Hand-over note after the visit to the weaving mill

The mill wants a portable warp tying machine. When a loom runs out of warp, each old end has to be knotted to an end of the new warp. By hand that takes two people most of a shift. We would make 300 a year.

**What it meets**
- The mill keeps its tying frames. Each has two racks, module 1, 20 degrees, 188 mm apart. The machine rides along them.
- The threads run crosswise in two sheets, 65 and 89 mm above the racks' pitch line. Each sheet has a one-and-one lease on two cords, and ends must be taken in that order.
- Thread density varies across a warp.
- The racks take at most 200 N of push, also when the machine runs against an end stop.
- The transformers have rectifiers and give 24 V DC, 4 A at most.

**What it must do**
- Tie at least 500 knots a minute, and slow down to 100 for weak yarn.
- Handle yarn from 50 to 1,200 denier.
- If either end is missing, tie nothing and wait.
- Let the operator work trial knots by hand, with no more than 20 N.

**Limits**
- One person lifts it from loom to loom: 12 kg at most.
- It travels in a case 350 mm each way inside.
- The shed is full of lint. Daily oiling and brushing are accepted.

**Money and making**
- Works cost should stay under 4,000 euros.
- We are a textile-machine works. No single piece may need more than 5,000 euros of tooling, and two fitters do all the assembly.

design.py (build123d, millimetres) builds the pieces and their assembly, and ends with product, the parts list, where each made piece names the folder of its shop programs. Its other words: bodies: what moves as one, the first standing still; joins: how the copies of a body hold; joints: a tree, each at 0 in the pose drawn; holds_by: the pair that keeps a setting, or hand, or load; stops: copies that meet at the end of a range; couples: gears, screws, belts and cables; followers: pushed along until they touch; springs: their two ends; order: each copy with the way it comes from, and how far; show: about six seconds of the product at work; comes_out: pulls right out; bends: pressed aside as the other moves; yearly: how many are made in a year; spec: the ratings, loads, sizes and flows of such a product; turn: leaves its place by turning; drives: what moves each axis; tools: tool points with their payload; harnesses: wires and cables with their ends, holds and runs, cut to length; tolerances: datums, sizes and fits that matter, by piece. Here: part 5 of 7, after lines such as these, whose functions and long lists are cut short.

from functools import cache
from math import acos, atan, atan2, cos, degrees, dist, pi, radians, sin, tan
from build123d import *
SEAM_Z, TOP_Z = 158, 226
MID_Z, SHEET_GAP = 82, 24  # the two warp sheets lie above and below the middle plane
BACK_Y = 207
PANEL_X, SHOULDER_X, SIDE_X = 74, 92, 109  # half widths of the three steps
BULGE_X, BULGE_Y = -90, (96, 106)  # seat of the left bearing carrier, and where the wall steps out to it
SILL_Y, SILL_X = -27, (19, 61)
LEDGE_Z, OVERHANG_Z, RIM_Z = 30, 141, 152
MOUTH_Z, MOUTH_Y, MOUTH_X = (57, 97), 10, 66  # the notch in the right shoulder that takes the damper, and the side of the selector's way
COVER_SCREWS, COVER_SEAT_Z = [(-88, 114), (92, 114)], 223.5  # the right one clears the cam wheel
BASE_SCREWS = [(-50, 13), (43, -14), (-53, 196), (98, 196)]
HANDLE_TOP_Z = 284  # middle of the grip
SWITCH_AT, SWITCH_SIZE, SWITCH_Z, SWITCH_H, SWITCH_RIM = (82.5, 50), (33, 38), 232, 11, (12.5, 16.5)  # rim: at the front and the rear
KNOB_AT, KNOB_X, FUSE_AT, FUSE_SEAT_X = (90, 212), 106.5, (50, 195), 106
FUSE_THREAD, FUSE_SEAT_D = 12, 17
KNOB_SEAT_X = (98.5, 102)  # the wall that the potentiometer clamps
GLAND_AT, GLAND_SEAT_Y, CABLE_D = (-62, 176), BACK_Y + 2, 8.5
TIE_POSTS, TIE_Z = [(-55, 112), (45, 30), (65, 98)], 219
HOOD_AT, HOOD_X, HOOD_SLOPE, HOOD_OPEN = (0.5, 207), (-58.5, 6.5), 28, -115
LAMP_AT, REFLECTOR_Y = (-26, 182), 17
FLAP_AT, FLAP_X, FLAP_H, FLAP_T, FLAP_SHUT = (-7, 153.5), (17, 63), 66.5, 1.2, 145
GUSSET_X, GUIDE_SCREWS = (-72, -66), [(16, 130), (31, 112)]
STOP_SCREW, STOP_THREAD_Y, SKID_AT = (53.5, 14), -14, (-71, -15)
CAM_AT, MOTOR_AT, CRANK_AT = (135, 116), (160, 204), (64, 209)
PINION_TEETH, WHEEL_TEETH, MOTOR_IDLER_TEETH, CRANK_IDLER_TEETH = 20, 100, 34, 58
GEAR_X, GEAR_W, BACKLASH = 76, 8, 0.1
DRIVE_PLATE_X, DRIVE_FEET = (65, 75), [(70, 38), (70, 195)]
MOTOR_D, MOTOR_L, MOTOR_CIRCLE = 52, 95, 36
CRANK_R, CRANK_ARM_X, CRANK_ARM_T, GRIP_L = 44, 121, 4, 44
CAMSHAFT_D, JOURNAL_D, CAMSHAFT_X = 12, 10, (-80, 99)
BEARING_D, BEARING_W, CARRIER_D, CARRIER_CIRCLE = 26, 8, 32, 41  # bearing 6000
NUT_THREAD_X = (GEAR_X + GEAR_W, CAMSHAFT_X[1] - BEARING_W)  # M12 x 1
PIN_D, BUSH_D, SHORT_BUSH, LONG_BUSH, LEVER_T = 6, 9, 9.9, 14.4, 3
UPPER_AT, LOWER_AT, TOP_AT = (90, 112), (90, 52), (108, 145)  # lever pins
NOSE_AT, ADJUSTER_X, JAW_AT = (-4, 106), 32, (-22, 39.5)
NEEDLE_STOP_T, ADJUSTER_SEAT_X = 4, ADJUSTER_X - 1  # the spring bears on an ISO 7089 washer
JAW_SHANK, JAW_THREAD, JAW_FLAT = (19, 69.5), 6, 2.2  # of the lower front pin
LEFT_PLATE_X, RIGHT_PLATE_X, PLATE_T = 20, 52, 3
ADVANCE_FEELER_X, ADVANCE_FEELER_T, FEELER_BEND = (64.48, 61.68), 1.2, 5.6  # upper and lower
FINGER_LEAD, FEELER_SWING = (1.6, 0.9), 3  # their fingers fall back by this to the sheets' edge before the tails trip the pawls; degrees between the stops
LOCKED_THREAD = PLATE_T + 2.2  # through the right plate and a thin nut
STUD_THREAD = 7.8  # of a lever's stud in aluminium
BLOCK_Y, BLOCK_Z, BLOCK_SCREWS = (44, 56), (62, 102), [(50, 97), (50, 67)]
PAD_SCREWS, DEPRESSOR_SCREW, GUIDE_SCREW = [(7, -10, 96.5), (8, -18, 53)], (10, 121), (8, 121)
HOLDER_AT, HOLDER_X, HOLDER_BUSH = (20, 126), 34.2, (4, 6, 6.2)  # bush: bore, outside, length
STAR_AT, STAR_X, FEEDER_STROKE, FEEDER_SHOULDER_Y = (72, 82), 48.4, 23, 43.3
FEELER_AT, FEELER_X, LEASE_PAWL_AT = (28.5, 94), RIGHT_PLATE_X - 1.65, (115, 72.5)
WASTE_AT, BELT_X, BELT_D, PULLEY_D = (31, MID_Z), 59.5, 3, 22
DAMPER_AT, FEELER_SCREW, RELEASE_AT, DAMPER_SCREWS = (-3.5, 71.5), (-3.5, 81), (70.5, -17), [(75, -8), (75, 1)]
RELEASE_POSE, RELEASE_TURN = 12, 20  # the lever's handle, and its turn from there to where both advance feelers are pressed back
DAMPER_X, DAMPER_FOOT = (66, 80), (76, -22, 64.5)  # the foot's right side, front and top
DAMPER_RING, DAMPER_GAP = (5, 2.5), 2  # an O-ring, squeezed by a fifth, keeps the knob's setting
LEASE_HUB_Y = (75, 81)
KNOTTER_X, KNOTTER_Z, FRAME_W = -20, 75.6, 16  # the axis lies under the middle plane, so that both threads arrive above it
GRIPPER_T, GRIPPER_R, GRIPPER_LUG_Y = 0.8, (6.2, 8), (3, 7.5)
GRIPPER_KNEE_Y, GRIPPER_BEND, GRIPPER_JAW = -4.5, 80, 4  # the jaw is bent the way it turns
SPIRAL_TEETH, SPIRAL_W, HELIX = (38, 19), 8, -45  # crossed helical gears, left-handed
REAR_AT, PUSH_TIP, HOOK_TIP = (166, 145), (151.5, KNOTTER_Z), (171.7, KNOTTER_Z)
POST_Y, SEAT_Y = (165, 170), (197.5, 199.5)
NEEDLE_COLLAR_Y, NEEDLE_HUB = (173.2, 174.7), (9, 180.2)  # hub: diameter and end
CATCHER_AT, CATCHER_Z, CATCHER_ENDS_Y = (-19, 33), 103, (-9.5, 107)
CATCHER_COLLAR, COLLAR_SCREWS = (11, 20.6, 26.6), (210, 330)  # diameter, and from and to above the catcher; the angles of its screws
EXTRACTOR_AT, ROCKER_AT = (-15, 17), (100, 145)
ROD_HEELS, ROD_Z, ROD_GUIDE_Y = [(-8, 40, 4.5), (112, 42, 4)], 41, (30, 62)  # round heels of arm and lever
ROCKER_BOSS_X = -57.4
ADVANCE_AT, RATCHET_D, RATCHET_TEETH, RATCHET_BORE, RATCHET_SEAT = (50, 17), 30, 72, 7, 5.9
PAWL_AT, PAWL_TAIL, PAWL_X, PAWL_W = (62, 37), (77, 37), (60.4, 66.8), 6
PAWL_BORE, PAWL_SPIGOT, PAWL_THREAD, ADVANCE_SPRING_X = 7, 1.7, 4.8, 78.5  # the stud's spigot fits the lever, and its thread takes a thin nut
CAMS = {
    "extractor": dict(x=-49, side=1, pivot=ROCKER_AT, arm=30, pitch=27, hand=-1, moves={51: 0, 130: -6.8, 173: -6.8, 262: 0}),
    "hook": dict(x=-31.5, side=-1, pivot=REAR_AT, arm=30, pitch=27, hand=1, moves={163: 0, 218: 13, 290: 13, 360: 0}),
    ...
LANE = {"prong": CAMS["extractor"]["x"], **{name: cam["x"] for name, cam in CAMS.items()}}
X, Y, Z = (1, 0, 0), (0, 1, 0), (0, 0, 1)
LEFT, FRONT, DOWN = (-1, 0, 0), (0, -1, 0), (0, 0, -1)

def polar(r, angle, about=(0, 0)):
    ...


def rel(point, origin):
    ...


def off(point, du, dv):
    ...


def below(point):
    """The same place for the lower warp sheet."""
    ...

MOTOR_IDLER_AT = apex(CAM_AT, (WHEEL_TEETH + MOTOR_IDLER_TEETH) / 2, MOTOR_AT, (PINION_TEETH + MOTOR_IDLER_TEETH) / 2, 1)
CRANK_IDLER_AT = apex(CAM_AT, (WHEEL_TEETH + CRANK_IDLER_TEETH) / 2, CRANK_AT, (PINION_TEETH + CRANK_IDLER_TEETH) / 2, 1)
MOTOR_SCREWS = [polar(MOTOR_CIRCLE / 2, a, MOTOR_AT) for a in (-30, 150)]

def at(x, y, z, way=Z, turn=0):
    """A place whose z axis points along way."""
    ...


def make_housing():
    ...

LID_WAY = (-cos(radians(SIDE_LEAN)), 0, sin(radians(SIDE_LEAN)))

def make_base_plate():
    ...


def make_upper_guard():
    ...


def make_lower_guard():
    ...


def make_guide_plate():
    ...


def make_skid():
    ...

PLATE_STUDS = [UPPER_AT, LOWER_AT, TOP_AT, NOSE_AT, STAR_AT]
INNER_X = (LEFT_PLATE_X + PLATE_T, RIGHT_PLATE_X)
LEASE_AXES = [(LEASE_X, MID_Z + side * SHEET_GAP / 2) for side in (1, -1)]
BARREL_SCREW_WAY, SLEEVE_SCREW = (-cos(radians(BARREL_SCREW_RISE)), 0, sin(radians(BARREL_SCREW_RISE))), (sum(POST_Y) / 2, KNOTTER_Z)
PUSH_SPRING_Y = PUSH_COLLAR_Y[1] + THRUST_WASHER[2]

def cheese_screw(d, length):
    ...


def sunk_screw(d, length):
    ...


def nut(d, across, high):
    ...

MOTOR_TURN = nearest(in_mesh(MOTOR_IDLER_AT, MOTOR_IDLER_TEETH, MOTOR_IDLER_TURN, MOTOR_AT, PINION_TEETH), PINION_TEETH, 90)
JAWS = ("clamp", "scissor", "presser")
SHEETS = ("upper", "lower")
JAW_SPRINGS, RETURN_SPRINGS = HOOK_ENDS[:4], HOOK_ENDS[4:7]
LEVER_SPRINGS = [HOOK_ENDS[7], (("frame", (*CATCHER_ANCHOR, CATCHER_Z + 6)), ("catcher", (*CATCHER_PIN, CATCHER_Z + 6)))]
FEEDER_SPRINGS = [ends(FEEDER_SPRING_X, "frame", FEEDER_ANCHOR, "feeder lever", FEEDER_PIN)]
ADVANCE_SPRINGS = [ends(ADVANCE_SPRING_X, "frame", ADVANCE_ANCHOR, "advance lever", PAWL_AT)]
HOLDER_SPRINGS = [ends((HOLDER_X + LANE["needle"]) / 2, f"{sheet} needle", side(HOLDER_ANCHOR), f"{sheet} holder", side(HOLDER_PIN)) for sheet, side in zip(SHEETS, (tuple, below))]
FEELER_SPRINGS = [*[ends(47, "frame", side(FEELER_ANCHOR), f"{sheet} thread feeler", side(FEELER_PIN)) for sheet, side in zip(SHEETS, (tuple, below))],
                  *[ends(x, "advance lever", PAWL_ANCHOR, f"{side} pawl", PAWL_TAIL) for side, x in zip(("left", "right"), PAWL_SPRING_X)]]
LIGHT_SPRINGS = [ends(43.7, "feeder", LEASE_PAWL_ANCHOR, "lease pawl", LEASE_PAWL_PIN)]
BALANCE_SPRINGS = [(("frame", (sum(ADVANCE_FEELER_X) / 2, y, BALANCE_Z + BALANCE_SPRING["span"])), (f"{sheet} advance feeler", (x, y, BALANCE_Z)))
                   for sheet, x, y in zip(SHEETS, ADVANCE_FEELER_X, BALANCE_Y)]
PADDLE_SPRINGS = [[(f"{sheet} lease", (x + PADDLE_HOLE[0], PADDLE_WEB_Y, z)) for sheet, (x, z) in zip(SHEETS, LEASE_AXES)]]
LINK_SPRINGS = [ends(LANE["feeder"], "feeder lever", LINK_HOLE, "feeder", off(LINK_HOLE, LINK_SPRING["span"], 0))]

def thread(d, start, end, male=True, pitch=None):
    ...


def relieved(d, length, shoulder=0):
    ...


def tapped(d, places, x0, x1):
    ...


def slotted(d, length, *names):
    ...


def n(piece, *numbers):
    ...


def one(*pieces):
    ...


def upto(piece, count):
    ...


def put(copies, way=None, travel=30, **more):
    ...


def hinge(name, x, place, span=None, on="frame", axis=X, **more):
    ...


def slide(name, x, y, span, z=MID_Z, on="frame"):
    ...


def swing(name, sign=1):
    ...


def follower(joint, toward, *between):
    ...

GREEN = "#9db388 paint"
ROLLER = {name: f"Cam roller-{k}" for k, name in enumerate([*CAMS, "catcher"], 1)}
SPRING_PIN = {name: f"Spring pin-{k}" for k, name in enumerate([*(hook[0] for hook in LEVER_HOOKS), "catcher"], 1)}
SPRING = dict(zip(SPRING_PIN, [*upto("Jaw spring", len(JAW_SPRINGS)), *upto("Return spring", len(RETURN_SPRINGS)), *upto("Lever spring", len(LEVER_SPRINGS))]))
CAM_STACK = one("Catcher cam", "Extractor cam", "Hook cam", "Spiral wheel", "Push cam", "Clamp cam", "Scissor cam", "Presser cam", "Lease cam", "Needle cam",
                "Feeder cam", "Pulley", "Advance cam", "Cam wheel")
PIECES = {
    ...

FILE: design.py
    **{name: {"bought": size} for name, size in {
        "Cover screw": "ISO4762 M5x80", "Lid screw": "ISO10642 M4x16", "Handle screw": "ISO4762 M6x20", "Base screw": "ISO10642 M5x20",
        "Drive plate screw": "ISO4762 M5x25", "Motor screw": "ISO10642 M4x16", "Plate screw": "ISO10642 M4x10", "Crank screw": "ISO10642 M4x30",
        "Carrier screw": "ISO4762 M4x12", "Floor screw": "ISO4762 M4x12", "Tongue screw": "ISO4762 M4x25", "Pinion set screw": "ISO4026 M4x4",
        "Barrel screw": "ISO4762 M4x10", "Small set screw": "ISO4026 M3x4", "Camshaft nut": "ISO4035 M12x1", "Jaw nut": "ISO4035 M6", "Nose nut": "ISO4035 M4",
        "Lock nut": "ISO4035 M4", "Stop nut": "ISO4032 M4", "Small nut": "ISO4032 M3", "Pad screw": "ISO4026 M3x10", "Feeler screw": "ISO4026 M3x20",
        "Guide washer": "ISO7089 M4", "Release washer": "DIN137 M5", "Bearing inner ring": "BEARING 6000", "Bearing outer ring": "BEARING 6000", "Rest pin": "ISO2338 3x10",
        "Collar pin": "ISO2338 3x10", "Floor dowel": "ISO2338 3x10", "Stud lock screw": "ISO4026 M4x20", "Crank pin": "ISO2338 3x12", "Spring rivet": "RIVET 2x5", "Tab rivet": "RIVET 2x3.2",
        "Button rivet": "RIVET 3x0.8", "Lamp nut": "ISO4032 M3", "Pad washer": "ISO7089 M3", "Adjuster washer": "ISO7089 M5", "Damper ring": "ORING 5x2.5",
        "Idler inner ring": "BEARING 608", "Idler outer ring": "BEARING 608", "Flap washer": "DIN137 M4", "Pawl nut": "ISO4035 M5", "Needle set screw": "ISO4026 M3x3",
        "Push collar screw": "ISO4762 M2x6", "Flange screw": "ISO4762 M2x5", "Feeler stop": "ISO2338 2x4"}.items()},
    **slotted(2, 3, "Needle screw", "Click screw"),
    **slotted(2, 4, "Scissor spring screw"),
    **slotted(3, 4, "Tool screw", "Tab screw"),
    **slotted(3, 6, "Jaw screw", "Guard screw", "Hinge screw", "Board screw", "Lamp screw", "Shield screw", "Collar screw"),
    **slotted(3, 5, "Mount screw"),
    **slotted(3, 8, "Hood screw", "Guide screw"),
    **slotted(3, 12, "Switch screw"),
    **slotted(4, 10, "Wire screw"),
    **slotted(4, 20, "End stop screw"),
    "Blade screw": {"bought": "countersunk socket screw ISO 10642 M2 x 6", "material": "steel", "finish": "steel", "threads": [thread(2, (0, 0, -1.2), (0, 0, -6))]},
    **{name: {"bought": f"grooved pin with neck DIN 1469 C {size}", "material": "steel", "finish": "steel"} for name, size in {
        "Spring pin": "3 x 8", "Anchor pin": "3 x 10", "Long anchor": "3 x 35", "Small pin": "2 x 6", "Small anchor": "2 x 10"}.items()},
    "Stop pin": {"bought": "grooved pin ISO 8745 2 x 10", "material": "steel", "finish": "steel"},
    "Star stop": {"bought": "grooved pin DIN 1472 3 x 6", "material": "steel", "finish": "steel"},
    "Key": {"bought": "parallel key DIN 6885 A 4 x 4 x 150", "material": "steel C45", "finish": "steel"},
    "Shaft bush": {"bought": "sintered bronze bush ISO 2795 8 x 12 x 8, oil-filled", "material": "phosphor bronze", "finish": "bronze"},
    "Idler spacer": {"bought": "spacer ring 8 x 12 x 2", "material": "steel", "finish": "steel"},
    "Bearing shim": {"bought": "support ring DIN 988 18 x 25 x 1.5", "material": "steel", "finish": "steel"},
    "Bearing washer": {"bought": "wave washer for ball bearings 20 x 25.5, 80 N at 1.5", "material": "spring steel", "finish": "blackened steel"},
    # A roller is pressed in by the plain seat of its stud; the thread beyond is cut off, as the lanes leave no room for a nut
    "Cam roller": {"bought": "miniature needle cam follower 8 x 5, stud 4 h6", "material": "bearing steel 100Cr6", "finish": "steel"},
    "Roller clutch": {"bought": "drawn cup roller clutch 8 x 12 x 12", "material": "steel", "finish": "steel", "grams": 4},
    "Motor case": {"bought": "DC motor 24 V 50 W 3000 rpm 0.16 N m, 52 x 95, suppressed", "material": "steel", "finish": "black paint", "grams": 840,
                   "threads": [thread(4, (*rel(p, MOTOR_AT), 0), (*rel(p, MOTOR_AT), -8), False) for p in MOTOR_SCREWS]},
    "Motor shaft": {"bought": "DC motor 24 V 50 W 3000 rpm 0.16 N m, 52 x 95, suppressed", "material": "steel", "finish": "steel"},
    "Round belt": {"bought": "weldable round belt, polyurethane, 3 mm", "material": "rubber PU", "finish": "black rubber"},
    "Brake pad": {"bought": "polyurethane plug 10 x 8, 90 Shore A", "material": "rubber PU", "finish": "black rubber"},
    "Switch body": {"bought": "rocker switch 22 x 19, 24 V 10 A", "material": "PA6", "finish": "black plastic", "grams": 6},
    "Switch rocker": {"bought": "rocker switch 22 x 19, 24 V 10 A", "material": "PA6", "finish": "#6e2a22 plastic", "grams": 2},
    "Potentiometer": {"bought": "potentiometer 16 mm, 100 k linear, knurled 6 mm shaft", "material": "steel", "finish": "zinc steel", "grams": 6,
                      "threads": [thread(7, (0, 0, 0), (0, 0, 5.8), pitch=0.75)]},
    "Potentiometer shaft": {"bought": "potentiometer 16 mm, 100 k linear, knurled 6 mm shaft", "material": "aluminium", "finish": "aluminium", "grams": 1},
    "Potentiometer nut": {"bought": "panel nut M7 x 0.75", "material": "brass", "finish": "nickel", "threads": [thread(7, (0, 0, 0), (0, 0, 2), False, 0.75)]},
    "Fuse holder": {"bought": "panel fuse holder with 5 x 20 fuse, 4 A slow", "material": "bakelite", "finish": "black plastic", "grams": 6,
                    "threads": [thread(FUSE_THREAD, (0, 0, 0), (0, 0, -9), pitch=1)]},
    "Tie mount": {"bought": "screw mount for 2.5 mm cable ties, 15 x 7", "material": "PA6", "finish": "white plastic"},
    "Gland": {"bought": "GLAND M16"},
    "Lamp holder": {"bought": "festoon lamp holder SV8.5", "material": "bakelite", "finish": "black plastic", "grams": 5},
    "Bulb": {"bought": "festoon bulb 24 V 3 W, 10 x 38", "material": "glass", "finish": "clear", "grams": 3},
}
for name, threads in {
    "Housing": [*tapped(4, [ROCKER_AT], ROCKER_BOSS_X - 9, ROCKER_BOSS_X), thread(4, (*SKID_AT, LEDGE_Z), (*SKID_AT, LEDGE_Z + 5.5), False),
                thread(4, *[(STOP_SCREW[0], y, STOP_SCREW[1]) for y in (SILL_Y, STOP_THREAD_Y)], False)],
    **{f"{sheet.capitalize()} clamp jaw": [thread(3, (x, y, z), (x, y + 4, z), False)] for sheet, (x, y, z) in zip(SHEETS, PAD_SCREWS)},
    "Jaw pin": [thread(6, (0, 0, JAW_SHANK[1] - JAW_THREAD), (0, 0, JAW_SHANK[1]))],
    "Camshaft": [thread(CAMSHAFT_D, *[(0, 0, x) for x in NUT_THREAD_X], pitch=1)],
    **{name: relieved(*size) for name, size in {
        "Skid": (4, 5), "Idler stud": (6, 9.2, 0.2), "Grip pin": (5, CRANK_ARM_T), "Pawl stud": (5, PAWL_THREAD, -PAWL_SPIGOT), "Release screw": (4, 6), "Lever stud": (4, STUD_THREAD),
        **dict.fromkeys(("Pivot screw", "Holder screw"), (3, LEVER_T)),
        **dict.fromkeys(("Lever pin", "Top pin", "Star stud"), (4, LOCKED_THREAD)), "Nose pin": (4, PLATE_T + 3), "Damper knob": (6, 16.7, DAMPER_X[1] + DAMPER_GAP)}.items()},
    "Drive plate": tapped(6, [MOTOR_IDLER_AT, CRANK_IDLER_AT], *DRIVE_PLATE_X),
    "Crank arm": tapped(5, [(0, -CRANK_R)], 0, CRANK_ARM_T),
    "Damper body": [*tapped(6, [DAMPER_AT], *DAMPER_X), *tapped(3, [FEELER_SCREW], *DAMPER_X), thread(4, *[(*RELEASE_AT, z) for z in (DAMPER_FOOT[2], MOUTH_Z[0])], False)],
    "Right side plate": [*tapped(4, PLATE_STUDS, 0, PLATE_T), *tapped(3, [FEELER_AT, below(FEELER_AT)], 0, PLATE_T)],
    "Knotter frame": tapped(4, [REAR_AT], KNOTTER_X - FRAME_W / 2, KNOTTER_X + FRAME_W / 2),
    **{name: tapped(3, [rel(place, origin)], -LEVER_T / 2, LEVER_T / 2) for name, place, origin in (
        ("Upper needle lever", HOLDER_AT, UPPER_AT), ("Lower needle lever", below(HOLDER_AT), LOWER_AT),
        ("Feeder bar", LEASE_PAWL_AT, (0, MID_Z)))},
}.items():
    PIECES[name]["threads"] = threads
for name in ("Flap spring", "Click spring", "Scissor spring", "Upper clamp leaf", "Lower clamp leaf", "Gripper leaf", "Hooked needle"):
    PIECES[name]["flexible"] = True
BRIGHT = ("Pad screw", "Pad washer", "Adjuster washer", "Stud lock screw", "Feeler screw", "Stop nut", "Small nut", "Jaw nut", "Nose nut", "Guide washer", "Button rivet", "Rest pin", "Flap washer")
for name, finish in {"Tab rivet": GREEN, "Spring rivet": "blackened steel", **dict.fromkeys(BRIGHT, "steel")}.items():
    PIECES[name]["finish"] = finish
for name in ("Hood pin", "Flap pin"):
    PIECES[name]["set"] = True

# Levers: body -> the lever, the pieces pressed into it, and what else it carries
LEVERS = {
    "upper clamp": ("Upper jaw lever-1", ["Short bush-1"], [ROLLER["clamp"], *n("Jaw screw", 1, 2, 5),
                                                            *one("Upper clamp jaw", "Upper clamp leaf", "Yarn depressor", "Pad screw", "Pad washer", "Small nut")]),
    "lower clamp": ("Lower jaw lever-1", ["Short bush-3", SPRING_PIN["clamp"]], [*one("Lower clamp jaw", "Lower clamp leaf"), "Pad screw-2", "Small nut-2", *n("Jaw screw", 3, 4)]),
    "upper scissor": ("Upper jaw lever-2", ["Short bush-2"], [ROLLER["scissor"], "Blade holder-1", *n("Jaw screw", 6, 7), "Upper blade-1", *n("Flange screw", 1, 2)]),
    "lower scissor": ("Lower jaw lever-2", ["Short bush-4", SPRING_PIN["scissor"]], ["Blade holder-2", *n("Jaw screw", 8, 9), "Lower blade-1", *n("Flange screw", 3, 4)]),
    "upper presser": ("Upper jaw lever-3", ["Long bush-1"], [ROLLER["presser"], "Presser foot-1", *n("Tool screw", 1, 2)]),
    "lower presser": ("Lower jaw lever-3", ["Long bush-3", SPRING_PIN["presser"]], ["Presser foot-2", *n("Tool screw", 3, 4)]),
    "upper needle": ("Upper needle lever-1", ["Long bush-2", "Small pin-1", "Stop pin-1"], [ROLLER["needle"], "Holder screw-1", "Lifting tab-1", *upto("Tab screw", 2)]),
    "lower needle": ("Lower needle lever-1", ["Long bush-4", SPRING_PIN["needle"], "Small pin-2", "Stop pin-2"], ["Holder screw-2"]),
    "upper holder": ("Upper needle holder-1", ["Holder bush-1", "Small pin-3"], ["Separating needle-1", "Needle screw-1"]),
    "lower holder": ("Needle holder-1", ["Holder bush-2", "Small pin-4"], ["Separating needle-2", "Needle screw-2"]),
    "upper thread feeler": ("Thread feeler-1", ["Small pin-5"], ["Feeler nose-1"]),
    "lower thread feeler": ("Thread feeler-2", ["Small pin-6"], ["Feeler nose-2"]),
    "lease lever": ("Lease lever-1", ["Long bush-5", SPRING_PIN["lease"]], [ROLLER["lease"]]),
    "feeder lever": ("Feeder lever-1", ["Long bush-6", "Feeder spring pin-1"], [ROLLER["feeder"]]),
    "feeder": ("Feeder bar-1", ["Small pin-8", "Small anchor-3", "Star stop-1"], ["Pivot screw-3"]),
    "lease pawl": ("Lease pawl-1", ["Small pin-7"], []),
    "push lever": ("Push lever-1", ["Short bush-5", SPRING_PIN["push"], "Collar pin-1"], [ROLLER["push"]]),
    "hook lever": ("Hook lever-1", ["Short bush-6", SPRING_PIN["hook"], "Collar pin-2"], [ROLLER["hook"]]),
    "extractor lever": ("Extractor lever-1", ["Short bush-7"], [ROLLER["extractor"]]),
    "extractor": ("Extractor arm-1", ["Long bush-7", SPRING_PIN["prong"]], ["Extractor prong-1"]),
    "catcher": ("Catcher-1", ["Catcher hub-1", SPRING_PIN["catcher"]], [ROLLER["catcher"], "Catcher finger-1"]),
    "advance lever": ("Advance lever-1", ["Shaft bush-5", "Pawl anchor-1"], [ROLLER["advance"], "Pawl stud-1", "Pawl nut-1"]),
    "left pawl": ("Advance pawl-1", ["Small pin-9"], []),
    "right pawl": ("Right advance pawl-1", ["Small pin-10"], []),
}


def lever_group(body, *more):
    """Bush, pins and roller are pressed into the lever on the bench."""
    lever, pressed, carried = LEVERS[body]
    rollers = [put([ROLLER[name]], (cam["side"], 0, 0)) for name, cam in CAMS.items() if ROLLER[name] in carried]
    return {"group": body, "steps": [put([lever]), put(pressed, X), *rollers, *more]}


def fitted(body, way, *more, travel=40):
    return [lever_group(body, *more), put([f"@{body}"], way, travel)]


def needle_steps(k, sheet, way):
    holder = fitted(f"{sheet} holder", LEFT, put(n("Separating needle", k), way), put(n("Needle screw", k), FRONT))
    return [*holder, put(n("Holder screw", k), LEFT), put(n("Holder spring", k), tuple(-Vector(way)))]


SELECTOR_STEPS = [
    put(one("Cross block")),
    put(upto("Lease shaft", 2), FRONT, 70), put(upto("Lease flange", 2), FRONT), put(upto("Lease tube", 4), FRONT),
    put(upto("Lease spring", 2), Y, 60), put(upto("Lease arm", 2), Y, 50), put(one("Paddle spring"), Y),
    put(one("Click spring"), Y), put(one("Click screw"), Y, 8),
    put(one("Left side plate"), LEFT),
    {"group": "tongue", "steps": [put(one("Clamp tongue")), put(one("Fixed blade"), X), put(upto("Blade screw", 2), X), put(one("Clamp shield"), LEFT),
                                  put(one("Scissor spring"), X), put(upto("Scissor spring screw", 2), X),
                                  put(one("Divider spacer"), LEFT), put(one("Yarn divider"), LEFT), put(n("Guide screw", 2), LEFT)]},
    put(["@tongue"], LEFT), put(upto("Tongue screw", 2), LEFT, 40),
    lever_group("upper presser", put(n("Presser foot", 1), X), put(n("Tool screw", 1, 2), X)), put(["@upper presser"], path=[[0, 0, 14], [6, 0, 0], [0, 0, 80]]),
    *fitted("lower presser", DOWN, put(n("Presser foot", 2), X), put(n("Tool screw", 3, 4), X), travel=70),
    put(one("Thread guide"), path=[[0, -12, 0], [0, 0, -4], [0, -45, 0]]), put(n("Guide screw", 1), LEFT), put(n("Small nut", 3), X),
    put(one("Shield bar"), LEFT), put(n("Guide screw", 3), X), put(one("Lever shield"), FRONT), put(upto("Shield screw", 2), FRONT),
    *fitted("upper needle", Z, put(one("Lifting tab"), X), put(upto("Tab screw", 2), X), *needle_steps(1, "upper", DOWN), travel=90),
    *fitted("lower needle", DOWN, *needle_steps(2, "lower", Z), travel=70),
    put(one("Foot block"), DOWN), put(n("Plate screw", 5, 6), LEFT), *fitted("lease lever", Z, travel=110),
    *[put([copy], FRONT, 45) for copy in ("Guide blade-1", "Jaw spacer-1", "Guide blade-2")], put(one("Jaw pin"), LEFT, 60),
    *[put([copy], X, 50) for copy in ("Jaw spacer-2", "Middle blade-1", "Short spacer-1", "Jaw spacer-3")],
    put(one("Nose pin"), LEFT, 45), put(one("Adjuster spring"), X, 40), put(one("Adjuster washer"), X),
    {"group": "needle stop", "steps": [put(one("Stop adjuster")), put(one("Needle stop"), LEFT)]}, put(["@needle stop"], X),
    put(one("Star wheel"), X),
    *fitted("feeder", X, *fitted("lease pawl", LEFT), put(n("Pivot screw", 3), LEFT), put(one("Light spring"), LEFT)),
    put(one("Feeder liner"), X), *fitted("feeder lever", X), put(one("Link spring"), Z),
    {"group": "right side", "steps": [
        put(one("Right side plate")), put([*upto("Small anchor", 2), "Rest pin-1"], X),
        *[step for k, sheet in enumerate(SHEETS, 1) for step in fitted(f"{sheet} thread feeler", LEFT, put(n("Feeler nose", k), X))],
        put(upto("Pivot screw", 2), LEFT), put(upto("Feeler spring", 2), LEFT)]},
    put(["@right side"], X), put(upto("Plate screw", 4), X), put(one("Star stud"), LEFT, 50), put(["Lock nut-4", "Nose nut-1"], X),
    *fitted("upper scissor", LEFT, put(n("Blade holder", 1), FRONT), put(n("Jaw screw", 6, 7), LEFT), travel=90),
    *fitted("lower scissor", DOWN, put(n("Blade holder", 2), FRONT), put(n("Jaw screw", 8, 9), LEFT), travel=70),
    *fitted("upper clamp", LEFT, put(one("Upper clamp jaw"), LEFT), put(n("Jaw screw", 1, 2), LEFT), put(one("Yarn depressor"), LEFT), put(n("Jaw screw", 5), LEFT),
            put(n("Pad screw", 1), FRONT), put(one("Upper clamp leaf"), FRONT), put(one("Pad washer"), FRONT), put(n("Small nut", 1), FRONT), travel=90),
    lever_group("lower clamp", put(one("Lower clamp jaw"), LEFT), put(n("Jaw screw", 3, 4), LEFT), put(n("Pad screw", 2), FRONT),
                put(one("Lower clamp leaf"), FRONT), put(n("Small nut", 2), FRONT)),
    put(["@lower clamp"], path=[[0, 0, -4], [-2, 0, 0], [0, 0, -70]]),
    put([*upto("Lever pin", 2), "Top pin-1"], LEFT, 60), put(one("Low spring bar", "Top spring bar", "Feeder spring bar"), X, 60),
    put([SPRING[name] for name in (*JAWS, "needle")], DOWN), put([SPRING["lease"]], Z), put(one("Feeder spring"), path=[[0, -6, 0], [0, 0, 12], [0, -120, 0]]),
    put(upto("Lock nut", 3), X), put(one("Waste disc"), X), put(one("Disc stud"), X),
    *[put([copy], X, 50) for copy in ("Long retainer-1", "Retainer shim-1", "Short retainer-1", "Retainer shim-2", "Cheek-1", "Feeler sleeve-1", "Lower advance feeler-1")],
    {"group": "feeler pad", "steps": [put(one("Feeler pad")), put(one("Feeler stop"), X)]},
    *[put([copy], X, 50) for copy in ("@feeler pad", "Feeler sleeve-2", "Upper advance feeler-1", "Jaw nut-1")], put(upto("Balance spring", 2), X),
]
KNOTTER_STEPS = [
    put(one("Knotter frame")), put(n("Shaft bush", 7), Y, 20), put(one("Rear spring bar"), LEFT, 40),
    {"group": "barrel", "steps": [put(one("Knotter barrel")), put(one("Barrel guide"), X), put(n("Shaft bush", 6), FRONT)]},
    put(["@barrel"], FRONT), put(one("Barrel screw"), BARREL_SCREW_WAY, 12),
    put(one("Oil felt"), Z), put(one("Spiral pinion"), Z), put(one("Winder"), FRONT, 170), put(n("Small set screw", 1), X),
    {"group": "push collar", "steps": [put(one("Push collar")), put(one("Push collar screw"), X), put(n("Thrust washer", 1), FRONT), put(n("Thrust washer", 2), Y),
                                       put(one("Push spring"), Y)]},  # its screw is tightened once the tube is in
    {"group": "push tube", "steps": [put(one("Push tube")), put(one("Gripper"), DOWN), put(one("Gripper leaf"), X)]},
    put(["@push collar"], X), put(["@push tube"], FRONT, 200), put(one("Needle sleeve"), FRONT, 210), put(n("Small set screw", 2), LEFT),
    {"group": "needle collar", "steps": [put(one("Needle collar")), put(one("Needle set screw"), X), put(one("Needle spring"), Y)]},
    put(["@needle collar"], X), put(one("Hooked needle"), FRONT, 225),  # its set screw is tightened between the spring's coils
    put(one("Fluff shield"), LEFT), put(n("Guard screw", 7, 8), Y, 12),
    {"group": "catcher", "steps": [put(one("Catcher")), put(one("Catcher finger"), DOWN), put(LEVERS["catcher"][1], Z), put([ROLLER["catcher"]], Y)]},
    put(["@catcher"], Z, 60), put(one("Catcher stud"), Z, 40), put(one("Stud lock screw"), LEFT), put(n("Stop nut", 2), LEFT),
    *fitted("push lever", X), put(n("Lever stud", 1), X), put([SPRING["push"]], X),
    *fitted("hook lever", LEFT), put(n("Lever stud", 2), LEFT), put([SPRING["hook"]], LEFT),
]
DRIVE_STEPS = [
    put(one("Drive plate")), put(one("Crank bush"), LEFT), put(one("Motor case", "Motor shaft"), LEFT), put(upto("Motor screw", 2), X),
    put(one("Motor pinion"), X), put(n("Pinion set screw", 3), (0, *polar(1, MOTOR_TURN))),
]
COVER_STEPS = [
    put(one("Cover")),
    put(one("Handle"), Z), put(upto("Handle screw", 2), DOWN, 90),
    put(one("Name plate"), Z), put(one("Side lid"), LID_WAY), put(upto("Lid screw", 2), LID_WAY),
    put(one("Switch housing"), Z), put(upto("Switch screw", 2), Z), put(one("Switch body", "Switch rocker"), Z),
    put(one("Potentiometer", "Potentiometer shaft"), LEFT), put(one("Potentiometer nut"), X), put(one("Speed knob"), X),
    put(one("Fuse holder"), X), put(one("Gland"), Y),
    put(one("Speed board"), DOWN, 60), put(upto("Board screw", 4), DOWN, 60), put(upto("Tie mount", 3), DOWN, 60), put(upto("Mount screw", 3), DOWN, 60),
    {"group": "flap", "steps": [put(one("Flap")), put(one("Flap packing"), FRONT), put(one("Flap tab"), Y),
                                {"group": "flap spring", "steps": [put(one("Flap spring")), put(one("Button rivet"), FRONT)]}, put(["@flap spring"], FRONT),
                                put([*upto("Spring rivet", 2), *upto("Tab rivet", 2)], FRONT)]},
    {"group": "flap leaf", "steps": [put(one("Flap leaf")), put(one("Flap stop"), FRONT)]}, put(["@flap leaf"], DOWN), put(upto("Hinge screw", 2), Y),
    put(["@flap"], FRONT), put(one("Flap washer"), LEFT, 5), put(one("Flap pin"), LEFT, 55),
    {"group": "hood", "steps": [put(one("Hood")), put(one("Hood leaf"), Y), put(one("Window leaf"), Y), put(one("Hood pin"), X, 65)]},
    put(["@hood"], FRONT),
    {"group": "lamp", "steps": [put(one("Reflector")), put(one("Lamp holder"), FRONT), put(upto("Lamp screw", 2), FRONT), put(upto("Lamp nut", 2), Y),
                                put(one("Bulb"), FRONT)]},
    put(["@lamp"], path=[[0, 12, 0], [0, 0, -60]]), put(upto("Hood screw", 2), DOWN, 70),
]
ORDER = [
    put(one("Housing")),
    put(n("Shaft bush", 1, 3), LEFT, 10), put(n("Shaft bush", 2), X, 10), put(n("Shaft bush", 4), X),
    put(n("Short bush", 8), FRONT, 70), put(n("Short bush", 9), Y, 12), put(one("Advance spring bar"), X, 40), put(["Anchor pin-1", *upto("Locating sleeve", 4)], Z, 70),
    {"group": "knotter", "steps": KNOTTER_STEPS}, put(["@knotter"], path=[[0, 0, 2], [6, 0, 0], [0, 0, 140]]), put(n("Floor screw", 1, 2), DOWN), put(n("Floor dowel", 1, 2), DOWN),
    put([SPRING["catcher"]], Z, 60),
    lever_group("advance lever", *fitted("right pawl", LEFT), *fitted("left pawl", LEFT), put(one("Pawl stud"), LEFT), put(one("Pawl nut"), X), put(n("Feeler spring", 3, 4), Y)),
    put(["@advance lever"], path=[[0, -3, 3], [0, 0, 60], [0, 7, 0], [0, 0, 35], [0, 15, 0], [0, 0, 60]]),
    put(["Right ratchet wheel-1", "Rack pinion-2"], DOWN, 40), put(one("Ratchet wheel"), DOWN, 40),
    put(one("Right advance shaft"), X, 70), put(one("Left advance shaft"), LEFT, 140),
    put(n("Rack pinion", 1), LEFT), put(n("Pinion set screw", 1, 2), DOWN),
    {"group": "camshaft", "steps": [put(one("Camshaft")), put(one("Key"), Y), *[put([copy], X, 175) for copy in CAM_STACK], put(one("Camshaft nut"), X),
                                    *[put([f"Bearing inner ring-{k}", f"Bearing outer ring-{k}"], way) for k, way in ((1, LEFT), (2, X))]]},  # pressed by their inner rings
    put(["@camshaft"], path=[[0, 0, 3], [0, -1, 0], [0, 0, 110]]),
    *[step for k, behind, way, back in ((1, "Bearing shim", LEFT, X), (2, "Bearing washer", X, LEFT)) for step in (
        {"group": f"carrier {k}", "steps": [put(n("Bearing carrier", k)), put(one(behind), back)]},
        put([f"@carrier {k}"], way), put(n("Carrier screw", 3 * k - 2, 3 * k - 1, 3 * k), way))],
    put(one("Advance spring"), path=[[0, 12, 12], [0, 0, 120]]),
    lever_group("extractor lever"), put(["@extractor lever"], path=[[0, -4, 0], [0, 0, 130]]), put(n("Lever stud", 3), path=[[18.5, 0, 0], [0, 0, 40]]),
    put(one("Extractor rod"), FRONT, 140), put(n("Long anchor", 1), LEFT, 40), *fitted("extractor", FRONT, put(one("Extractor prong"), LEFT)),
    put(one("Extractor pin"), LEFT), put([SPRING["prong"]], FRONT, 60),
    {"group": "selector", "steps": SELECTOR_STEPS}, put(["@selector"], path=[[0, -48, 0], [0, 0, 20], [0, -160, 0]]), put(n("Floor screw", 3, 4), DOWN),
    put(n("Floor dowel", 3, 4), DOWN),
    put(one("Lower blade"), FRONT, 60), put(n("Flange screw", 3, 4), FRONT, 60),  # the blades go in as they are changed, from the front
    put(one("Upper blade"), path=[[0, -9, 0], [0, 0, 7], [0, -50, 0]]), put(n("Flange screw", 1), path=[[0, -7, 0], [-0.7, 0, 0], [0, -50, 0]]), put(n("Flange screw", 2), FRONT, 60),
    put(one("Catcher collar"), Z), *[put(n("Collar screw", k), (*polar(1, angle), 0), 8) for k, angle in enumerate(COLLAR_SCREWS, 1)],
    put(one("Round belt"), in_place="threaded"),  # cut 6% short, threaded, and butt-welded in the mouth
    {"group": "damper", "steps": [put(one("Damper body")), put(one("Feeler screw"), X), put(n("Small nut", 4), X), put(one("Damper ring"), X), put(one("Damper knob"), X),
                                  put(one("Release lever"), Z), put(one("Release washer"), Z), put(one("Release screw"), Z)]},
    put(["@damper"], FRONT, 40), put(n("Floor screw", 5, 6), DOWN, 60),
    {"group": "drive", "steps": DRIVE_STEPS}, put(["@drive"], Z, 60), put(upto("Drive plate screw", 2), Z, 70),
    *[step for k, gear, way in ((1, "Motor idler", [[30, 0, 0]]), (2, "Crank idler", [[0, -3, 3], [0, 0, 80]])) for step in (
        {"group": gear.lower(), "steps": [put(one(gear)), put([f"Idler inner ring-{k}", f"Idler outer ring-{k}"], X), put(n("Idler spacer", k), LEFT)]},
        put([f"@{gear.lower()}"], path=way), put(n("Idler stud", k), X))],
    put(one("Crank spindle"), LEFT, 50),
    {"group": "crank pinion", "steps": [put(one("Crank pinion")), put(one("Roller clutch"), X), put(n("Clutch bush", 1), LEFT), put(n("Clutch bush", 2), X)]},
    put(["@crank pinion"], X), put(one("Crank pin"), FRONT),
    {"group": "base", "steps": [put(one("Base plate")), put(upto("Brake pad", 2), Z)]},
    put(["@base"], DOWN), put([*upto("Base screw", 4), "Skid-1"], DOWN),
    {"group": "end stop", "steps": [put(one("End stop screw")), put(one("Stop nut"), Y)]}, put(["@end stop"], FRONT),
    put(one("Cord hook"), FRONT, 12), put(one("Wire guide"), LEFT), put(one("Guide washer"), FRONT), put(one("Wire screw"), FRONT),
    put(one("Guide plate"), LEFT), put(n("Guard screw", 5, 6), LEFT),
    put(one("Lower guard"), LEFT), put(n("Guard screw", 3, 4), LEFT), put(one("Upper guard"), LEFT), put(n("Guard screw", 1, 2), LEFT),
    {"group": "cover", "steps": COVER_STEPS}, put(["@cover"], Z, 100), put(upto("Cover screw", 2), Z, 90),
    {"group": "crank", "steps": [put(one("Crank hub")), put(one("Crank arm"), X), put(one("Crank grip"), X), put(one("Grip pin"), X, 50)]},
    put(["@crank"], X), put(one("Crank screw"), X, 35),
]


def socket(ref):
    return {"board": "Speed board-1", "ref": ref}


def wire_end(piece, by, point, out, row, pitch, **more):
    return {"on": f"{piece}-1", "by": by, "at": list(point), "out": list(out), "row": list(row), "pitch": pitch, **more}


def tie(k, bundle, along):
    x, y = TIE_POSTS[k - 1]
    return {"tie": f"Tie mount-{k}", "at": [x, y - 8, TIE_Z - 4 - bundle / 2], "along": list(along)}


HARNESSES = [
    {"name": "Supply", "after": "Mount screw-1",
     "ends": {"transformer": {"by": "open", "at": [158, 285, 5], "out": [0.15, -1, 0]}, "board": {**socket("J1"), "fitted_in_place": True},
              "strip": {"by": "strip", "at": [GLAND_AT[0], 170, GLAND_AT[1]], "along": list(FRONT)}},
     "holds": {"gland": {"by": "Gland-1", "at": [GLAND_AT[0], BACK_Y + 10.5, GLAND_AT[1]], "along": list(FRONT)}, "tie": tie(1, 5.2, FRONT)},
     "runs": [["transformer", 990, [187, 114, 5], [195, 30, 5], [260, 30, 5], [245, 115, 5], [175, 235, 5], [125, 310, 5], [50, 335, 30], [-48, 300, 145], "gland"],
              ["gland", 47.5, "strip", 82, "tie", 72, "board"]],
     "cables": [{"kind": "2x1 rubber cable", "d": CABLE_D, "from": "transformer", "to": "strip", "cores": [["VIN", "1", "1", "brown", 3], ["GND", "2", "2", "blue", 3]]}],
     "wires": [["VIN", "strip.1", "board.1", "1 mm2 brown", 3], ["GND", "strip.2", "board.2", "1 mm2 blue", 3]]},
    {"name": "Fuse and switch", "after": "Mount screw-1",
     "ends": {"board": socket("J3"), "fuse": wire_end("Fuse holder", "solder", (FUSE_SEAT_X - 17, FUSE_AT[0] - 4.5, FUSE_AT[1]), FRONT, X, 5),
              "switch": wire_end("Switch body", "solder", (SWITCH_AT[0], SWITCH_AT[1], SWITCH_Z + SWITCH_H - 18), (0, -0.3, -1), X, 8)},
     "holds": {"tie": tie(2, 5.8, X), "fork": {"at": [64, 22, 208], "along": list(X)}},
     "runs": [{"via": ["board", 90, "tie", 21, "fork"], "cover": "sleeve"}, ["fork", 48, "fuse"], ["fork", 45, "switch"]],
     "wires": [["VIN", "board.1", "fuse.1", "0.75 mm2 brown", 3], ["+24V", "board.2", "fuse.2", "0.75 mm2 red", 3],
               ["+24V", "board.3", "switch.1", "0.75 mm2 red", 2.8], ["MOTOR+", "board.4", "switch.2", "0.75 mm2 orange", 2.8]]},
    {"name": "Speed", "after": "Mount screw-1",
     "ends": {"board": socket("J4"), "knob": wire_end("Potentiometer", "solder", (KNOB_SEAT_X[0] - 9, KNOB_AT[0], KNOB_AT[1] + 6.5), LEFT, Y, 2.5)},
     "holds": {"tie": tie(3, 3.2, X)},
     "runs": [["board", 45, "tie", 23, "knob"]],
     "wires": [[net, f"board.{k}", f"knob.{k}", f"0.25 mm2 {colour}", 0.01] for k, (net, colour) in enumerate((("SLOW", "white"), ("WIPER", "grey"), ("FAST", "violet")), 1)]},
    {"name": "Lamp", "after": "Hood screw-1",
     "ends": {"board": socket("J5"), "lamp": wire_end("Lamp holder", "lead", (LAMP_AT[0] + 20, REFLECTOR_Y - 4, LAMP_AT[1]), X, Z, 3)},
     "runs": [{"via": ["board", 70, [12, 30, 184], "lamp"], "cover": "sleeve"}],
     "wires": [["+24V", "board.1", "lamp.1", "0.34 mm2 red", 0.13], ["GND", "board.2", "lamp.2", "0.34 mm2 blue", 0.13]]},
    {"name": "Motor", "after": "Drive plate screw-1",
     "ends": {"motor": wire_end("Motor case", "lead", (DRIVE_PLATE_X[0] - MOTOR_L, MOTOR_AT[0] - 12, MOTOR_AT[1]), LEFT, Z, 4), "board": socket("J2")},
     "runs": [["motor", 140, [-48, 125, 190], [-25, 100, 178], "board"]],
     "wires": [["GUARDED+", "motor.1", "board.1", "0.75 mm2 red", 2.8], ["MOTOR-", "motor.2", "board.3", "0.75 mm2 black", 2.8]]},
]

THREADS_FOUND = {"upper thread feeler": 5, "lower thread feeler": -5}

product = {
    "name": "Warp tying machine",
    "yearly": 300,
    "pieces": PIECES,
    "bodies": {
        "frame": one("Housing"),
        "camshaft": [*one("Camshaft", "Key", "Camshaft nut"), *CAM_STACK, *upto("Bearing inner ring", 2)],
        "motor idler": one("Motor idler", "Idler outer ring"),
        "crank idler": ["Crank idler-1", "Idler outer ring-2"],
        "motor": [*one("Motor shaft", "Motor pinion"), "Pinion set screw-3"],
        "crank pinion": [*one("Crank pinion", "Roller clutch"), *upto("Clutch bush", 2)],
        "crank": one("Crank spindle", "Crank pin", "Crank hub", "Crank arm", "Crank screw", "Grip pin"),
        "grip": one("Crank grip"),
        **{body: [lever, *pressed, *carried] for body, (lever, pressed, carried) in LEVERS.items()},
        "extractor rod": one("Extractor rod"),
        "star wheel": one("Star wheel"),
        **{f"{sheet} lease": [f"Lease shaft-{k}", f"Lease flange-{k}", f"Lease arm-{k}", *n("Lease tube", 2 * k - 1, 2 * k)] for k, sheet in enumerate(SHEETS, 1)},
        "waste disc": one("Waste disc"),
        "needle stop": one("Stop adjuster", "Needle stop", "Adjuster washer"),
        "winder": one("Winder", "Spiral pinion", "Small set screw"),
        "push tube": [*one("Push tube", "Push collar", "Push collar screw", "Gripper", "Gripper leaf"), *upto("Thrust washer", 2)],
        "hooked needle": one("Hooked needle", "Needle collar", "Needle set screw"),
        "left advance": one("Left advance shaft", "Ratchet wheel", "Rack pinion", "Pinion set screw"),
        "right advance": [*one("Right advance shaft", "Right ratchet wheel"), "Rack pinion-2", "Pinion set screw-2"],
        "lower advance feeler": one("Lower advance feeler"),
        "upper advance feeler": one("Upper advance feeler"),
        "damper": one("Damper knob"),
        "release lever": one("Release lever"),
        "hood": one("Hood", "Hood leaf"),
        "flap": [*one("Flap", "Flap packing", "Flap spring", "Flap tab", "Button rivet"), *upto("Spring rivet", 2), *upto("Tab rivet", 2)],
        "rocker": one("Switch rocker"),
        "speed knob": one("Speed knob", "Potentiometer shaft"),
    },

    # Shoulder screws, and the screws and set screws on moving pieces also take medium threadlocker
    "joins": [
        *[[copy, lever, "press"] for lever, pressed, _ in LEVERS.values() for copy in pressed],
        *[[copy, lever, "press"] for lever, _, carried in LEVERS.values() for copy in carried if copy in ROLLER.values()],
        *[[copy, host, "press"] for host, copies in {
            "Housing-1": [*upto("Shaft bush", 4), *n("Short bush", 8, 9), *upto("Locating sleeve", 4), *upto("Floor dowel", 4),
                          *one("Anchor pin", "Extractor pin", "Long anchor", "Advance spring bar")],
            "Motor idler-1": ["Idler outer ring-1"], "Crank idler-1": ["Idler outer ring-2"],
            "Speed knob-1": one("Potentiometer shaft"), "Drive plate-1": one("Crank bush"), "Crank pinion-1": ["Roller clutch-1", *upto("Clutch bush", 2)],
            "Crank spindle-1": one("Crank pin"), "Crank arm-1": one("Crank hub"), "Camshaft-1": upto("Bearing inner ring", 2),
            "Ratchet wheel-1": one("Left advance shaft"), "Right ratchet wheel-1": one("Right advance shaft"),
            "Right side plate-1": [*upto("Small anchor", 2), "Rest pin-1", *one("Low spring bar", "Top spring bar", "Feeder spring bar", "Disc stud")],
            **{f"Lease {piece}-{k}": n("Lease shaft", k) for piece in ("flange", "arm") for k in (1, 2)},
            "Knotter frame-1": ["Oil felt-1", "Shaft bush-7", "Rear spring bar-1"], "Knotter barrel-1": ["Shaft bush-6"], "Feeler pad-1": one("Feeler stop"),
        }.items() for copy in copies],
        [*one("Push collar", "Push tube"), "clamp"], [*one("Hood leaf", "Hood"), "weld"], [*one("Hood pin", "Window leaf"), "stake"], [*one("Flap pin", "Flap leaf"), "stake"],
        *[[*one(a, b), "solder"] for a, b in (("Flap stop", "Flap leaf"), ("Barrel guide", "Knotter barrel"), ("Gripper", "Push tube"),
                                              ("Catcher finger", "Catcher"), ("Extractor prong", "Extractor arm"), ("Needle stop", "Stop adjuster"))],
        *[[f"Feeler nose-{k}", f"Thread feeler-{k}", "solder"] for k in (1, 2)],  # soft solder, here and below, keeps the temper
        *[[f"Lease tube-{k}", f"Lease flange-{(k + 1) // 2}", "solder"] for k in (1, 2, 3, 4)], [*one("Gripper leaf", "Gripper"), "solder"],
        [*one("Cord hook", "Housing"), "glue"], [*one("Name plate", "Cover"), "glue"], [*one("Switch body", "Switch housing"), "snap"], [*one("Bulb", "Lamp holder"), "snap"],
    ],
    "joints": [
        hinge("camshaft", 0, CAM_AT, after=THREADS_FOUND),  # it turns without threads too: the feeder waits and its lever leaves the cam
        hinge("motor idler", GEAR_X + 4, MOTOR_IDLER_AT), hinge("crank idler", GEAR_X + 4, CRANK_IDLER_AT),
        hinge("motor", DRIVE_PLATE_X[0], MOTOR_AT), hinge("crank pinion", GEAR_X + 4, CRANK_AT), hinge("crank", DRIVE_PLATE_X[0], CRANK_AT),
        hinge("grip", CRANK_ARM_X + 20, off(CRANK_AT, 0, -CRANK_R), on="crank"),
        *[hinge(f"upper {name}", LANE[name], UPPER_AT, swing(name)) for name in (*JAWS, "needle")],
        *[hinge(f"lower {name}", LANE[name], LOWER_AT, swing(name, -1)) for name in (*JAWS, "needle")],
        *[hinge(f"{name} lever", LANE[name], CAMS[name]["pivot"], swing(name)) for name in ("lease", "feeder", "push", "hook", "extractor", "advance")],
        hinge("upper holder", HOLDER_X, HOLDER_AT, (0, 2), on="upper needle", holds_by="load"),
        hinge("lower holder", HOLDER_X, below(HOLDER_AT), (-2, 0), on="lower needle", holds_by="load"),
        hinge("upper thread feeler", LANE["feeder"], FEELER_AT, (0, 5.5), holds_by="load"),
        hinge("lower thread feeler", LANE["feeder"], below(FEELER_AT), (-5.5, 0), holds_by="load"),
        slide("feeder", LANE["feeder"], 50, (-FEEDER_STROKE, 0.3)),
        hinge("lease pawl", STAR_X - 1.5, LEASE_PAWL_AT, (0, 8), on="feeder"),
        hinge("star wheel", STAR_X - 3, STAR_AT, holds_by=one("Click spring", "Star wheel")),
        *[{"name": f"{sheet} lease", "type": "turn-slide", "on": "frame", "moves": f"{sheet} lease", "at": [x, 50, z], "axis": list(Y),
           "range": {"slide": [-6.3, 0], "turn": turn}} for sheet, (x, z), turn in zip(SHEETS, LEASE_AXES, ([-22, 0], [0, 22]))],
        hinge("waste disc", BELT_X, WASTE_AT),
        hinge("needle stop", 42, NOSE_AT, holds_by=one("Stop adjuster", "Right side plate")),
        hinge("winder", KNOTTER_X, (60, KNOTTER_Z), axis=Y),
        slide("push tube", KNOTTER_X, 60, (-11.2, 0.5), KNOTTER_Z, "winder"), slide("hooked needle", KNOTTER_X, 60, (-0.5, 16), KNOTTER_Z),
        hinge("catcher", CATCHER_AT[0], (CATCHER_AT[1], CATCHER_Z + 10), (-0.5, 5.5), axis=Z),
        hinge("extractor", LANE["extractor"], EXTRACTOR_AT, (-1, 30.5)),
        slide("extractor rod", LANE["extractor"], 46, (-12.8, 0.5), ROD_Z),
        hinge("left advance", 0, ADVANCE_AT, holds_by=one("Brake pad", "Left advance shaft")),
        hinge("right advance", 90, ADVANCE_AT, holds_by=["Brake pad-2", "Right advance shaft-1"]),
        *[hinge(f"{side} pawl", x, PAWL_AT, (-30, 2), on="advance lever") for side, x in zip(("left", "right"), PAWL_X)],
        *[hinge(f"{sheet} advance feeler", x, JAW_AT, (-FEELER_SWING, 0), holds_by="load") for sheet, x in zip(SHEETS, ADVANCE_FEELER_X)],
        {**hinge("damper", 73, DAMPER_AT, (-100, 5400)), "type": "screw", "pitch": 1, "comes_out": True, "holds_by": one("Damper ring", "Damper knob")},
        hinge("release lever", RELEASE_AT[0], (RELEASE_AT[1], DAMPER_FOOT[2] + 1), (-RELEASE_TURN, 4), axis=Z, holds_by=one("Release washer", "Release lever")),
        hinge("hood", -25, HOOD_AT, (HOOD_OPEN, 0), holds_by=one("Hood leaf", "Hood pin")),
        hinge("flap", 40, FLAP_AT, (0, FLAP_SHUT), holds_by=one("Flap washer", "Flap")),
        hinge("rocker", SWITCH_AT[0], (SWITCH_AT[1], SWITCH_Z + SWITCH_H - 1), (0, 9), axis=Y, holds_by=one("Switch body", "Switch rocker")),
        hinge("speed knob", 104, KNOB_AT, (0, 270), holds_by=one("Potentiometer", "Potentiometer shaft")),
    ],
    "stops": [{"joint": "hood", "at": 0, "between": one("Hood", "Cover")},
              {"joint": "release lever", "at": -RELEASE_TURN, "between": one("Release lever", "Upper advance feeler")},
              {"joint": "flap", "at": 0, "between": one("Flap", "Flap stop")}, {"joint": "flap", "at": FLAP_SHUT, "between": one("Flap packing", "Flap stop")},
              *[{"joint": "feeder", "at": end, "between": ["Feeder bar-1", "Star stud-1"]} for end in (-FEEDER_STROKE, 0.3)],
              *[{"joint": f"{sheet} advance feeler", "at": end, "between": one(f"{sheet.capitalize()} advance feeler", "Feeler stop")} for sheet in SHEETS for end in (-FEELER_SWING, 0)],
              {"joint": "upper holder", "at": 0, "between": ["Upper needle holder-1", "Stop pin-1"]},
              {"joint": "lower holder", "at": 0, "between": ["Needle holder-1", "Stop pin-2"]},
              *[{"joint": f"{sheet} thread feeler", "at": 0, "between": [f"Thread feeler-{k}", "Feeder bar-1"]} for k, sheet in enumerate(SHEETS, 1)]],
    "couples": [
        {"follows": "motor idler", "drive": "camshaft", "ratio": -WHEEL_TEETH / MOTOR_IDLER_TEETH, "between": one("Motor idler", "Cam wheel")},
        {"follows": "motor", "drive": "motor idler", "ratio": -MOTOR_IDLER_TEETH / PINION_TEETH, "between": one("Motor pinion", "Motor idler")},
        {"follows": "crank idler", "drive": "camshaft", "ratio": -WHEEL_TEETH / CRANK_IDLER_TEETH, "between": one("Crank idler", "Cam wheel")},
        {"follows": "crank pinion", "drive": "crank idler", "ratio": -CRANK_IDLER_TEETH / PINION_TEETH, "between": one("Crank pinion", "Crank idler")},
        # A roller clutch: it grips only while the crank drives, and overruns under the motor
        {"follows": "crank", "drive": "crank pinion", "ratio": 1, "between": one("Crank spindle", "Roller clutch"), "friction": True},
        {"follows": "winder", "drive": "camshaft", "ratio": SPIRAL_TEETH[0] / SPIRAL_TEETH[1], "between": one("Spiral pinion", "Spiral wheel")},
        {"follows": "waste disc", "drive": "camshaft", "between": one("Waste disc", "Pulley"), "belt": "Round belt-1"},
    ],
    "followers": [
        *[follower(f"upper {name}", 1, ROLLER[name], f"{name.capitalize()} cam-1") for name in (*JAWS, "needle")],
        *[follower(f"lower {name}", -1, LEVERS[f"lower {name}"][0], LEVERS[f"upper {name}"][0]) for name in (*JAWS, "needle")],
        *[follower(f"{name} lever", -CAMS[name]["hand"], ROLLER[name], f"{name.capitalize()} cam-1") for name in ("lease", "feeder", "push", "hook", "extractor", "advance")],
        follower("catcher", 1, ROLLER["catcher"], "Catcher cam-1"),
        follower("extractor rod", 1, "Extractor rod-1", "Extractor lever-1"), follower("extractor", -1, "Extractor arm-1", "Extractor rod-1"),
        follower("push tube", -1, "Thrust washer-1", "Collar pin-1"), follower("hooked needle", -1, "Needle collar-1", "Collar pin-2"),
        follower("feeder", -1, "Feeder bar-1", "Feeder lever-1"),
        follower("lease pawl", -1, "Lease pawl-1", "Star wheel-1", "Small pin-8"),
        *[follower(f"{sheet} lease.slide", 1, f"Lease shaft-{k}", "Lease lever-1", "Cross block-1") for k, sheet in enumerate(SHEETS, 1)],
        follower("upper lease.turn", 1, "Lease arm-1", "Star wheel-1"), follower("lower lease.turn", -1, "Lease arm-2", "Star wheel-1"),
        *[follower(f"{sheet} advance feeler", 1, *one(f"{sheet.capitalize()} advance feeler", "Release lever")) for sheet in SHEETS],
        follower("left pawl", 1, *one("Advance pawl", "Ratchet wheel", "Lower advance feeler")),
        follower("right pawl", 1, *one("Right advance pawl", "Right ratchet wheel", "Upper advance feeler")),
    ],
    "bends": [one("Click spring", "Star wheel"), one("Hooked needle", "Needle sleeve"),
              one("Upper clamp leaf", "Clamp tongue"), one("Lower clamp leaf", "Clamp tongue"), one("Scissor spring", "Upper blade"), one("Scissor spring", "Lower blade")],
    "springs": [
        *[{"copy": f"{name} spring-{k}", "from": list(a), "to": list(b)}
          for name, pairs in dict(Jaw=JAW_SPRINGS, Lever=LEVER_SPRINGS, Holder=HOLDER_SPRINGS, Feeler=FEELER_SPRINGS, Light=LIGHT_SPRINGS, Link=LINK_SPRINGS,
                                  Paddle=PADDLE_SPRINGS, Return=RETURN_SPRINGS, Feeder=FEEDER_SPRINGS, Advance=ADVANCE_SPRINGS, Balance=BALANCE_SPRINGS).items()
          for k, (a, b) in enumerate(pairs, 1)],
        *[{"copy": f"Lease spring-{k}", "from": ["frame", [x, BLOCK_Y[1], z]], "to": [f"{sheet} lease", [x, LEASE_HUB_Y[0], z]]} for k, (sheet, (x, z)) in enumerate(zip(SHEETS, LEASE_AXES), 1)],
        *[{"copy": copy, "from": [body, [KNOTTER_X, front, KNOTTER_Z]], "to": ["frame", [KNOTTER_X, rear, KNOTTER_Z]]} for copy, body, front, rear in (
            ("Push spring-1", "push tube", PUSH_SPRING_Y, POST_Y[0]), ("Needle spring-1", "hooked needle", NEEDLE_COLLAR_Y[1], SEAT_Y[0]))],
        {"copy": "Adjuster spring-1", "from": ["frame", [INNER_X[0], *NOSE_AT]], "to": ["needle stop", [ADJUSTER_SEAT_X, *NOSE_AT]]},
    ],
    # 0.16 N m x 5 x 0.9 at the camshaft; 3600 degrees a second are 600 knots a minute.
    "drives": [{"joint": "camshaft", "by": one("Motor case", "Motor shaft"), "rated": 0.7, "peak": 2, "speed": 3600, "brake": False}],
    "tools": [{"on": "Gripper-1", "at": [KNOTTER_X, GRIPPER_KNEE_Y, KNOTTER_Z - sum(GRIPPER_R) / 2], "payload_kg": 0.2}],  # the pull of two threads
    # Supply: 24 V DC, 3 A, from a separate transformer by the two-core cable to the speed board and its 4 A panel fuse.
    # Motor: 2.8 A from the board's pulse-width stage, through the rocker switch and a resettable fuse that opens in a jam; the potentiometer sets the speed.
    # Lamp: 0.13 A from behind the fuse.
    "harnesses": HARNESSES,
    "order": ORDER,
    "tolerances": {
        "Housing": {"general": "ISO 2768-mK", "datums": [[0, BACK_Y - 2, SEAM_Z], *[[*p, SEAM_Z - 2] for p in COVER_SCREWS]],
                    "features": [{"at": [x, *CAM_AT], "size": "H7", "position": 0.05, "ra": 1.6} for x in (BULGE_X + 5, SIDE_X - 5)]
                    + [{"at": [*p, SEAM_Z - 2], "size": "H7", "position": 0.05} for p in DRIVE_FEET]},
        "Bearing carrier": {"general": "ISO 2768-mK", "datums": [[CARRIER_D / 2 + 1, 0, 0], [CARRIER_D / 2 - 0.01, 0, 5]],
                            "features": [{"at": [0, 0, CAMSHAFT_X[0] - BULGE_X + BEARING_W / 2], "size": "H7", "position": 0.03, "ra": 1.6}]},
        "Drive plate": {"general": "ISO 2768-mK", "datums": [[*off(DRIVE_FEET[0], 0, 10), SEAM_Z], *[[*p, SEAM_Z + 2] for p in DRIVE_FEET]],
                        "features": [{"at": [DRIVE_FEET[0][0], *place], "size": "H7", "position": 0.05, "ra": 1.6} for place in (MOTOR_AT, CRANK_AT)]},
        "together": [["Left side plate", "Right side plate"]],
    },
    "show": [
        {"move": {"hood": -100, **THREADS_FOUND}, "seconds": 0.8},
        {"light": True, "seconds": 0.3},
        *[{"move": move, "seconds": seconds, "steady": True} for knot in (0, 1) for move, seconds in (
            ({"camshaft": 360 * knot + 123}, 0.9), ({"camshaft": 360 * knot + 128, "star wheel": -45 * knot - 12}, 0.04),
            ({"camshaft": 360 * knot + 136, "star wheel": -45 * knot - 33}, 0.06), ({"camshaft": 360 * knot + 144, "star wheel": -45 * knot - 45.5}, 0.06),
            ({"camshaft": 360 * knot + 150, "star wheel": -45 * knot - 48.5}, 0.05), ({"camshaft": 360 * knot + 193, "star wheel": -45 * (knot + 1)}, 0.3),
            *[({"camshaft": 360 * knot + angle, "left advance": 5 * knot + turn, "right advance": 5 * knot + turn}, 0.1) for angle, turn in ((210, 2.9), (222, 4.4), (234, 5))],
            ({"camshaft": 360 * knot + 360}, 0.9))],
        {"move": {"hood": 0, "flap": FLAP_SHUT, "release lever": -RELEASE_TURN}, "seconds": 1},
    ],
    "spec": {
        "size": [281, 277, 293], "grams": 10000, "volts": 24, "watts": 70, "rpm": 3000,
        "mates": [["Camshaft-1", "keyed shaft 12"], ["Cam wheel-1", "keyed hub 12"], ["Camshaft-1", "shaft seat 6000"], ["Bearing carrier-1", "housing seat 6000"]],
        "work": [{"drive": "camshaft", "by": "motor", "out": out, "travel": travel, "newtons": newtons, "rated": 700}
                 for out, travel, newtons in (("feeder", 22, 4), ("push tube", 10.5, 2), ("hooked needle", 15, 4))],
        "loads": [{"on": "Handle-1", "newtons": 200, "way": list(Z), "at": [0, 92, HANDLE_TOP_Z]},  # twice the weight
                  {"joint": "camshaft", "newton_metres": 2}],
    },
}

if __name__ == "__main__":
    assembly = Compound(children=[
        Pos() * make_housing(),  # Housing-1
        Pos() * make_base_plate(),  # Base plate-1
        *[at(*p, 0, DOWN) * sunk_screw(5, 20) for p in BASE_SCREWS],  # Base screw
        at(*SKID_AT, LEDGE_Z, DOWN, 70) * make_skid(),  # Skid-1
        at(STOP_SCREW[0], SILL_Y - 13, STOP_SCREW[1], FRONT, 80) * cheese_screw(4, 20),  # End stop screw-1
        at(STOP_SCREW[0], SILL_Y, STOP_SCREW[1], FRONT) * nut(4, 7, 3.2),  # Stop nut-1
        Pos(-SIDE_X, 0, 0) * make_upper_guard(),  # Upper guard-1
        Pos() * make_lower_guard(),  # Lower guard-1
        Pos(GUSSET_X[0], 0, 0) * make_guide_plate(),  # Guide plate-1
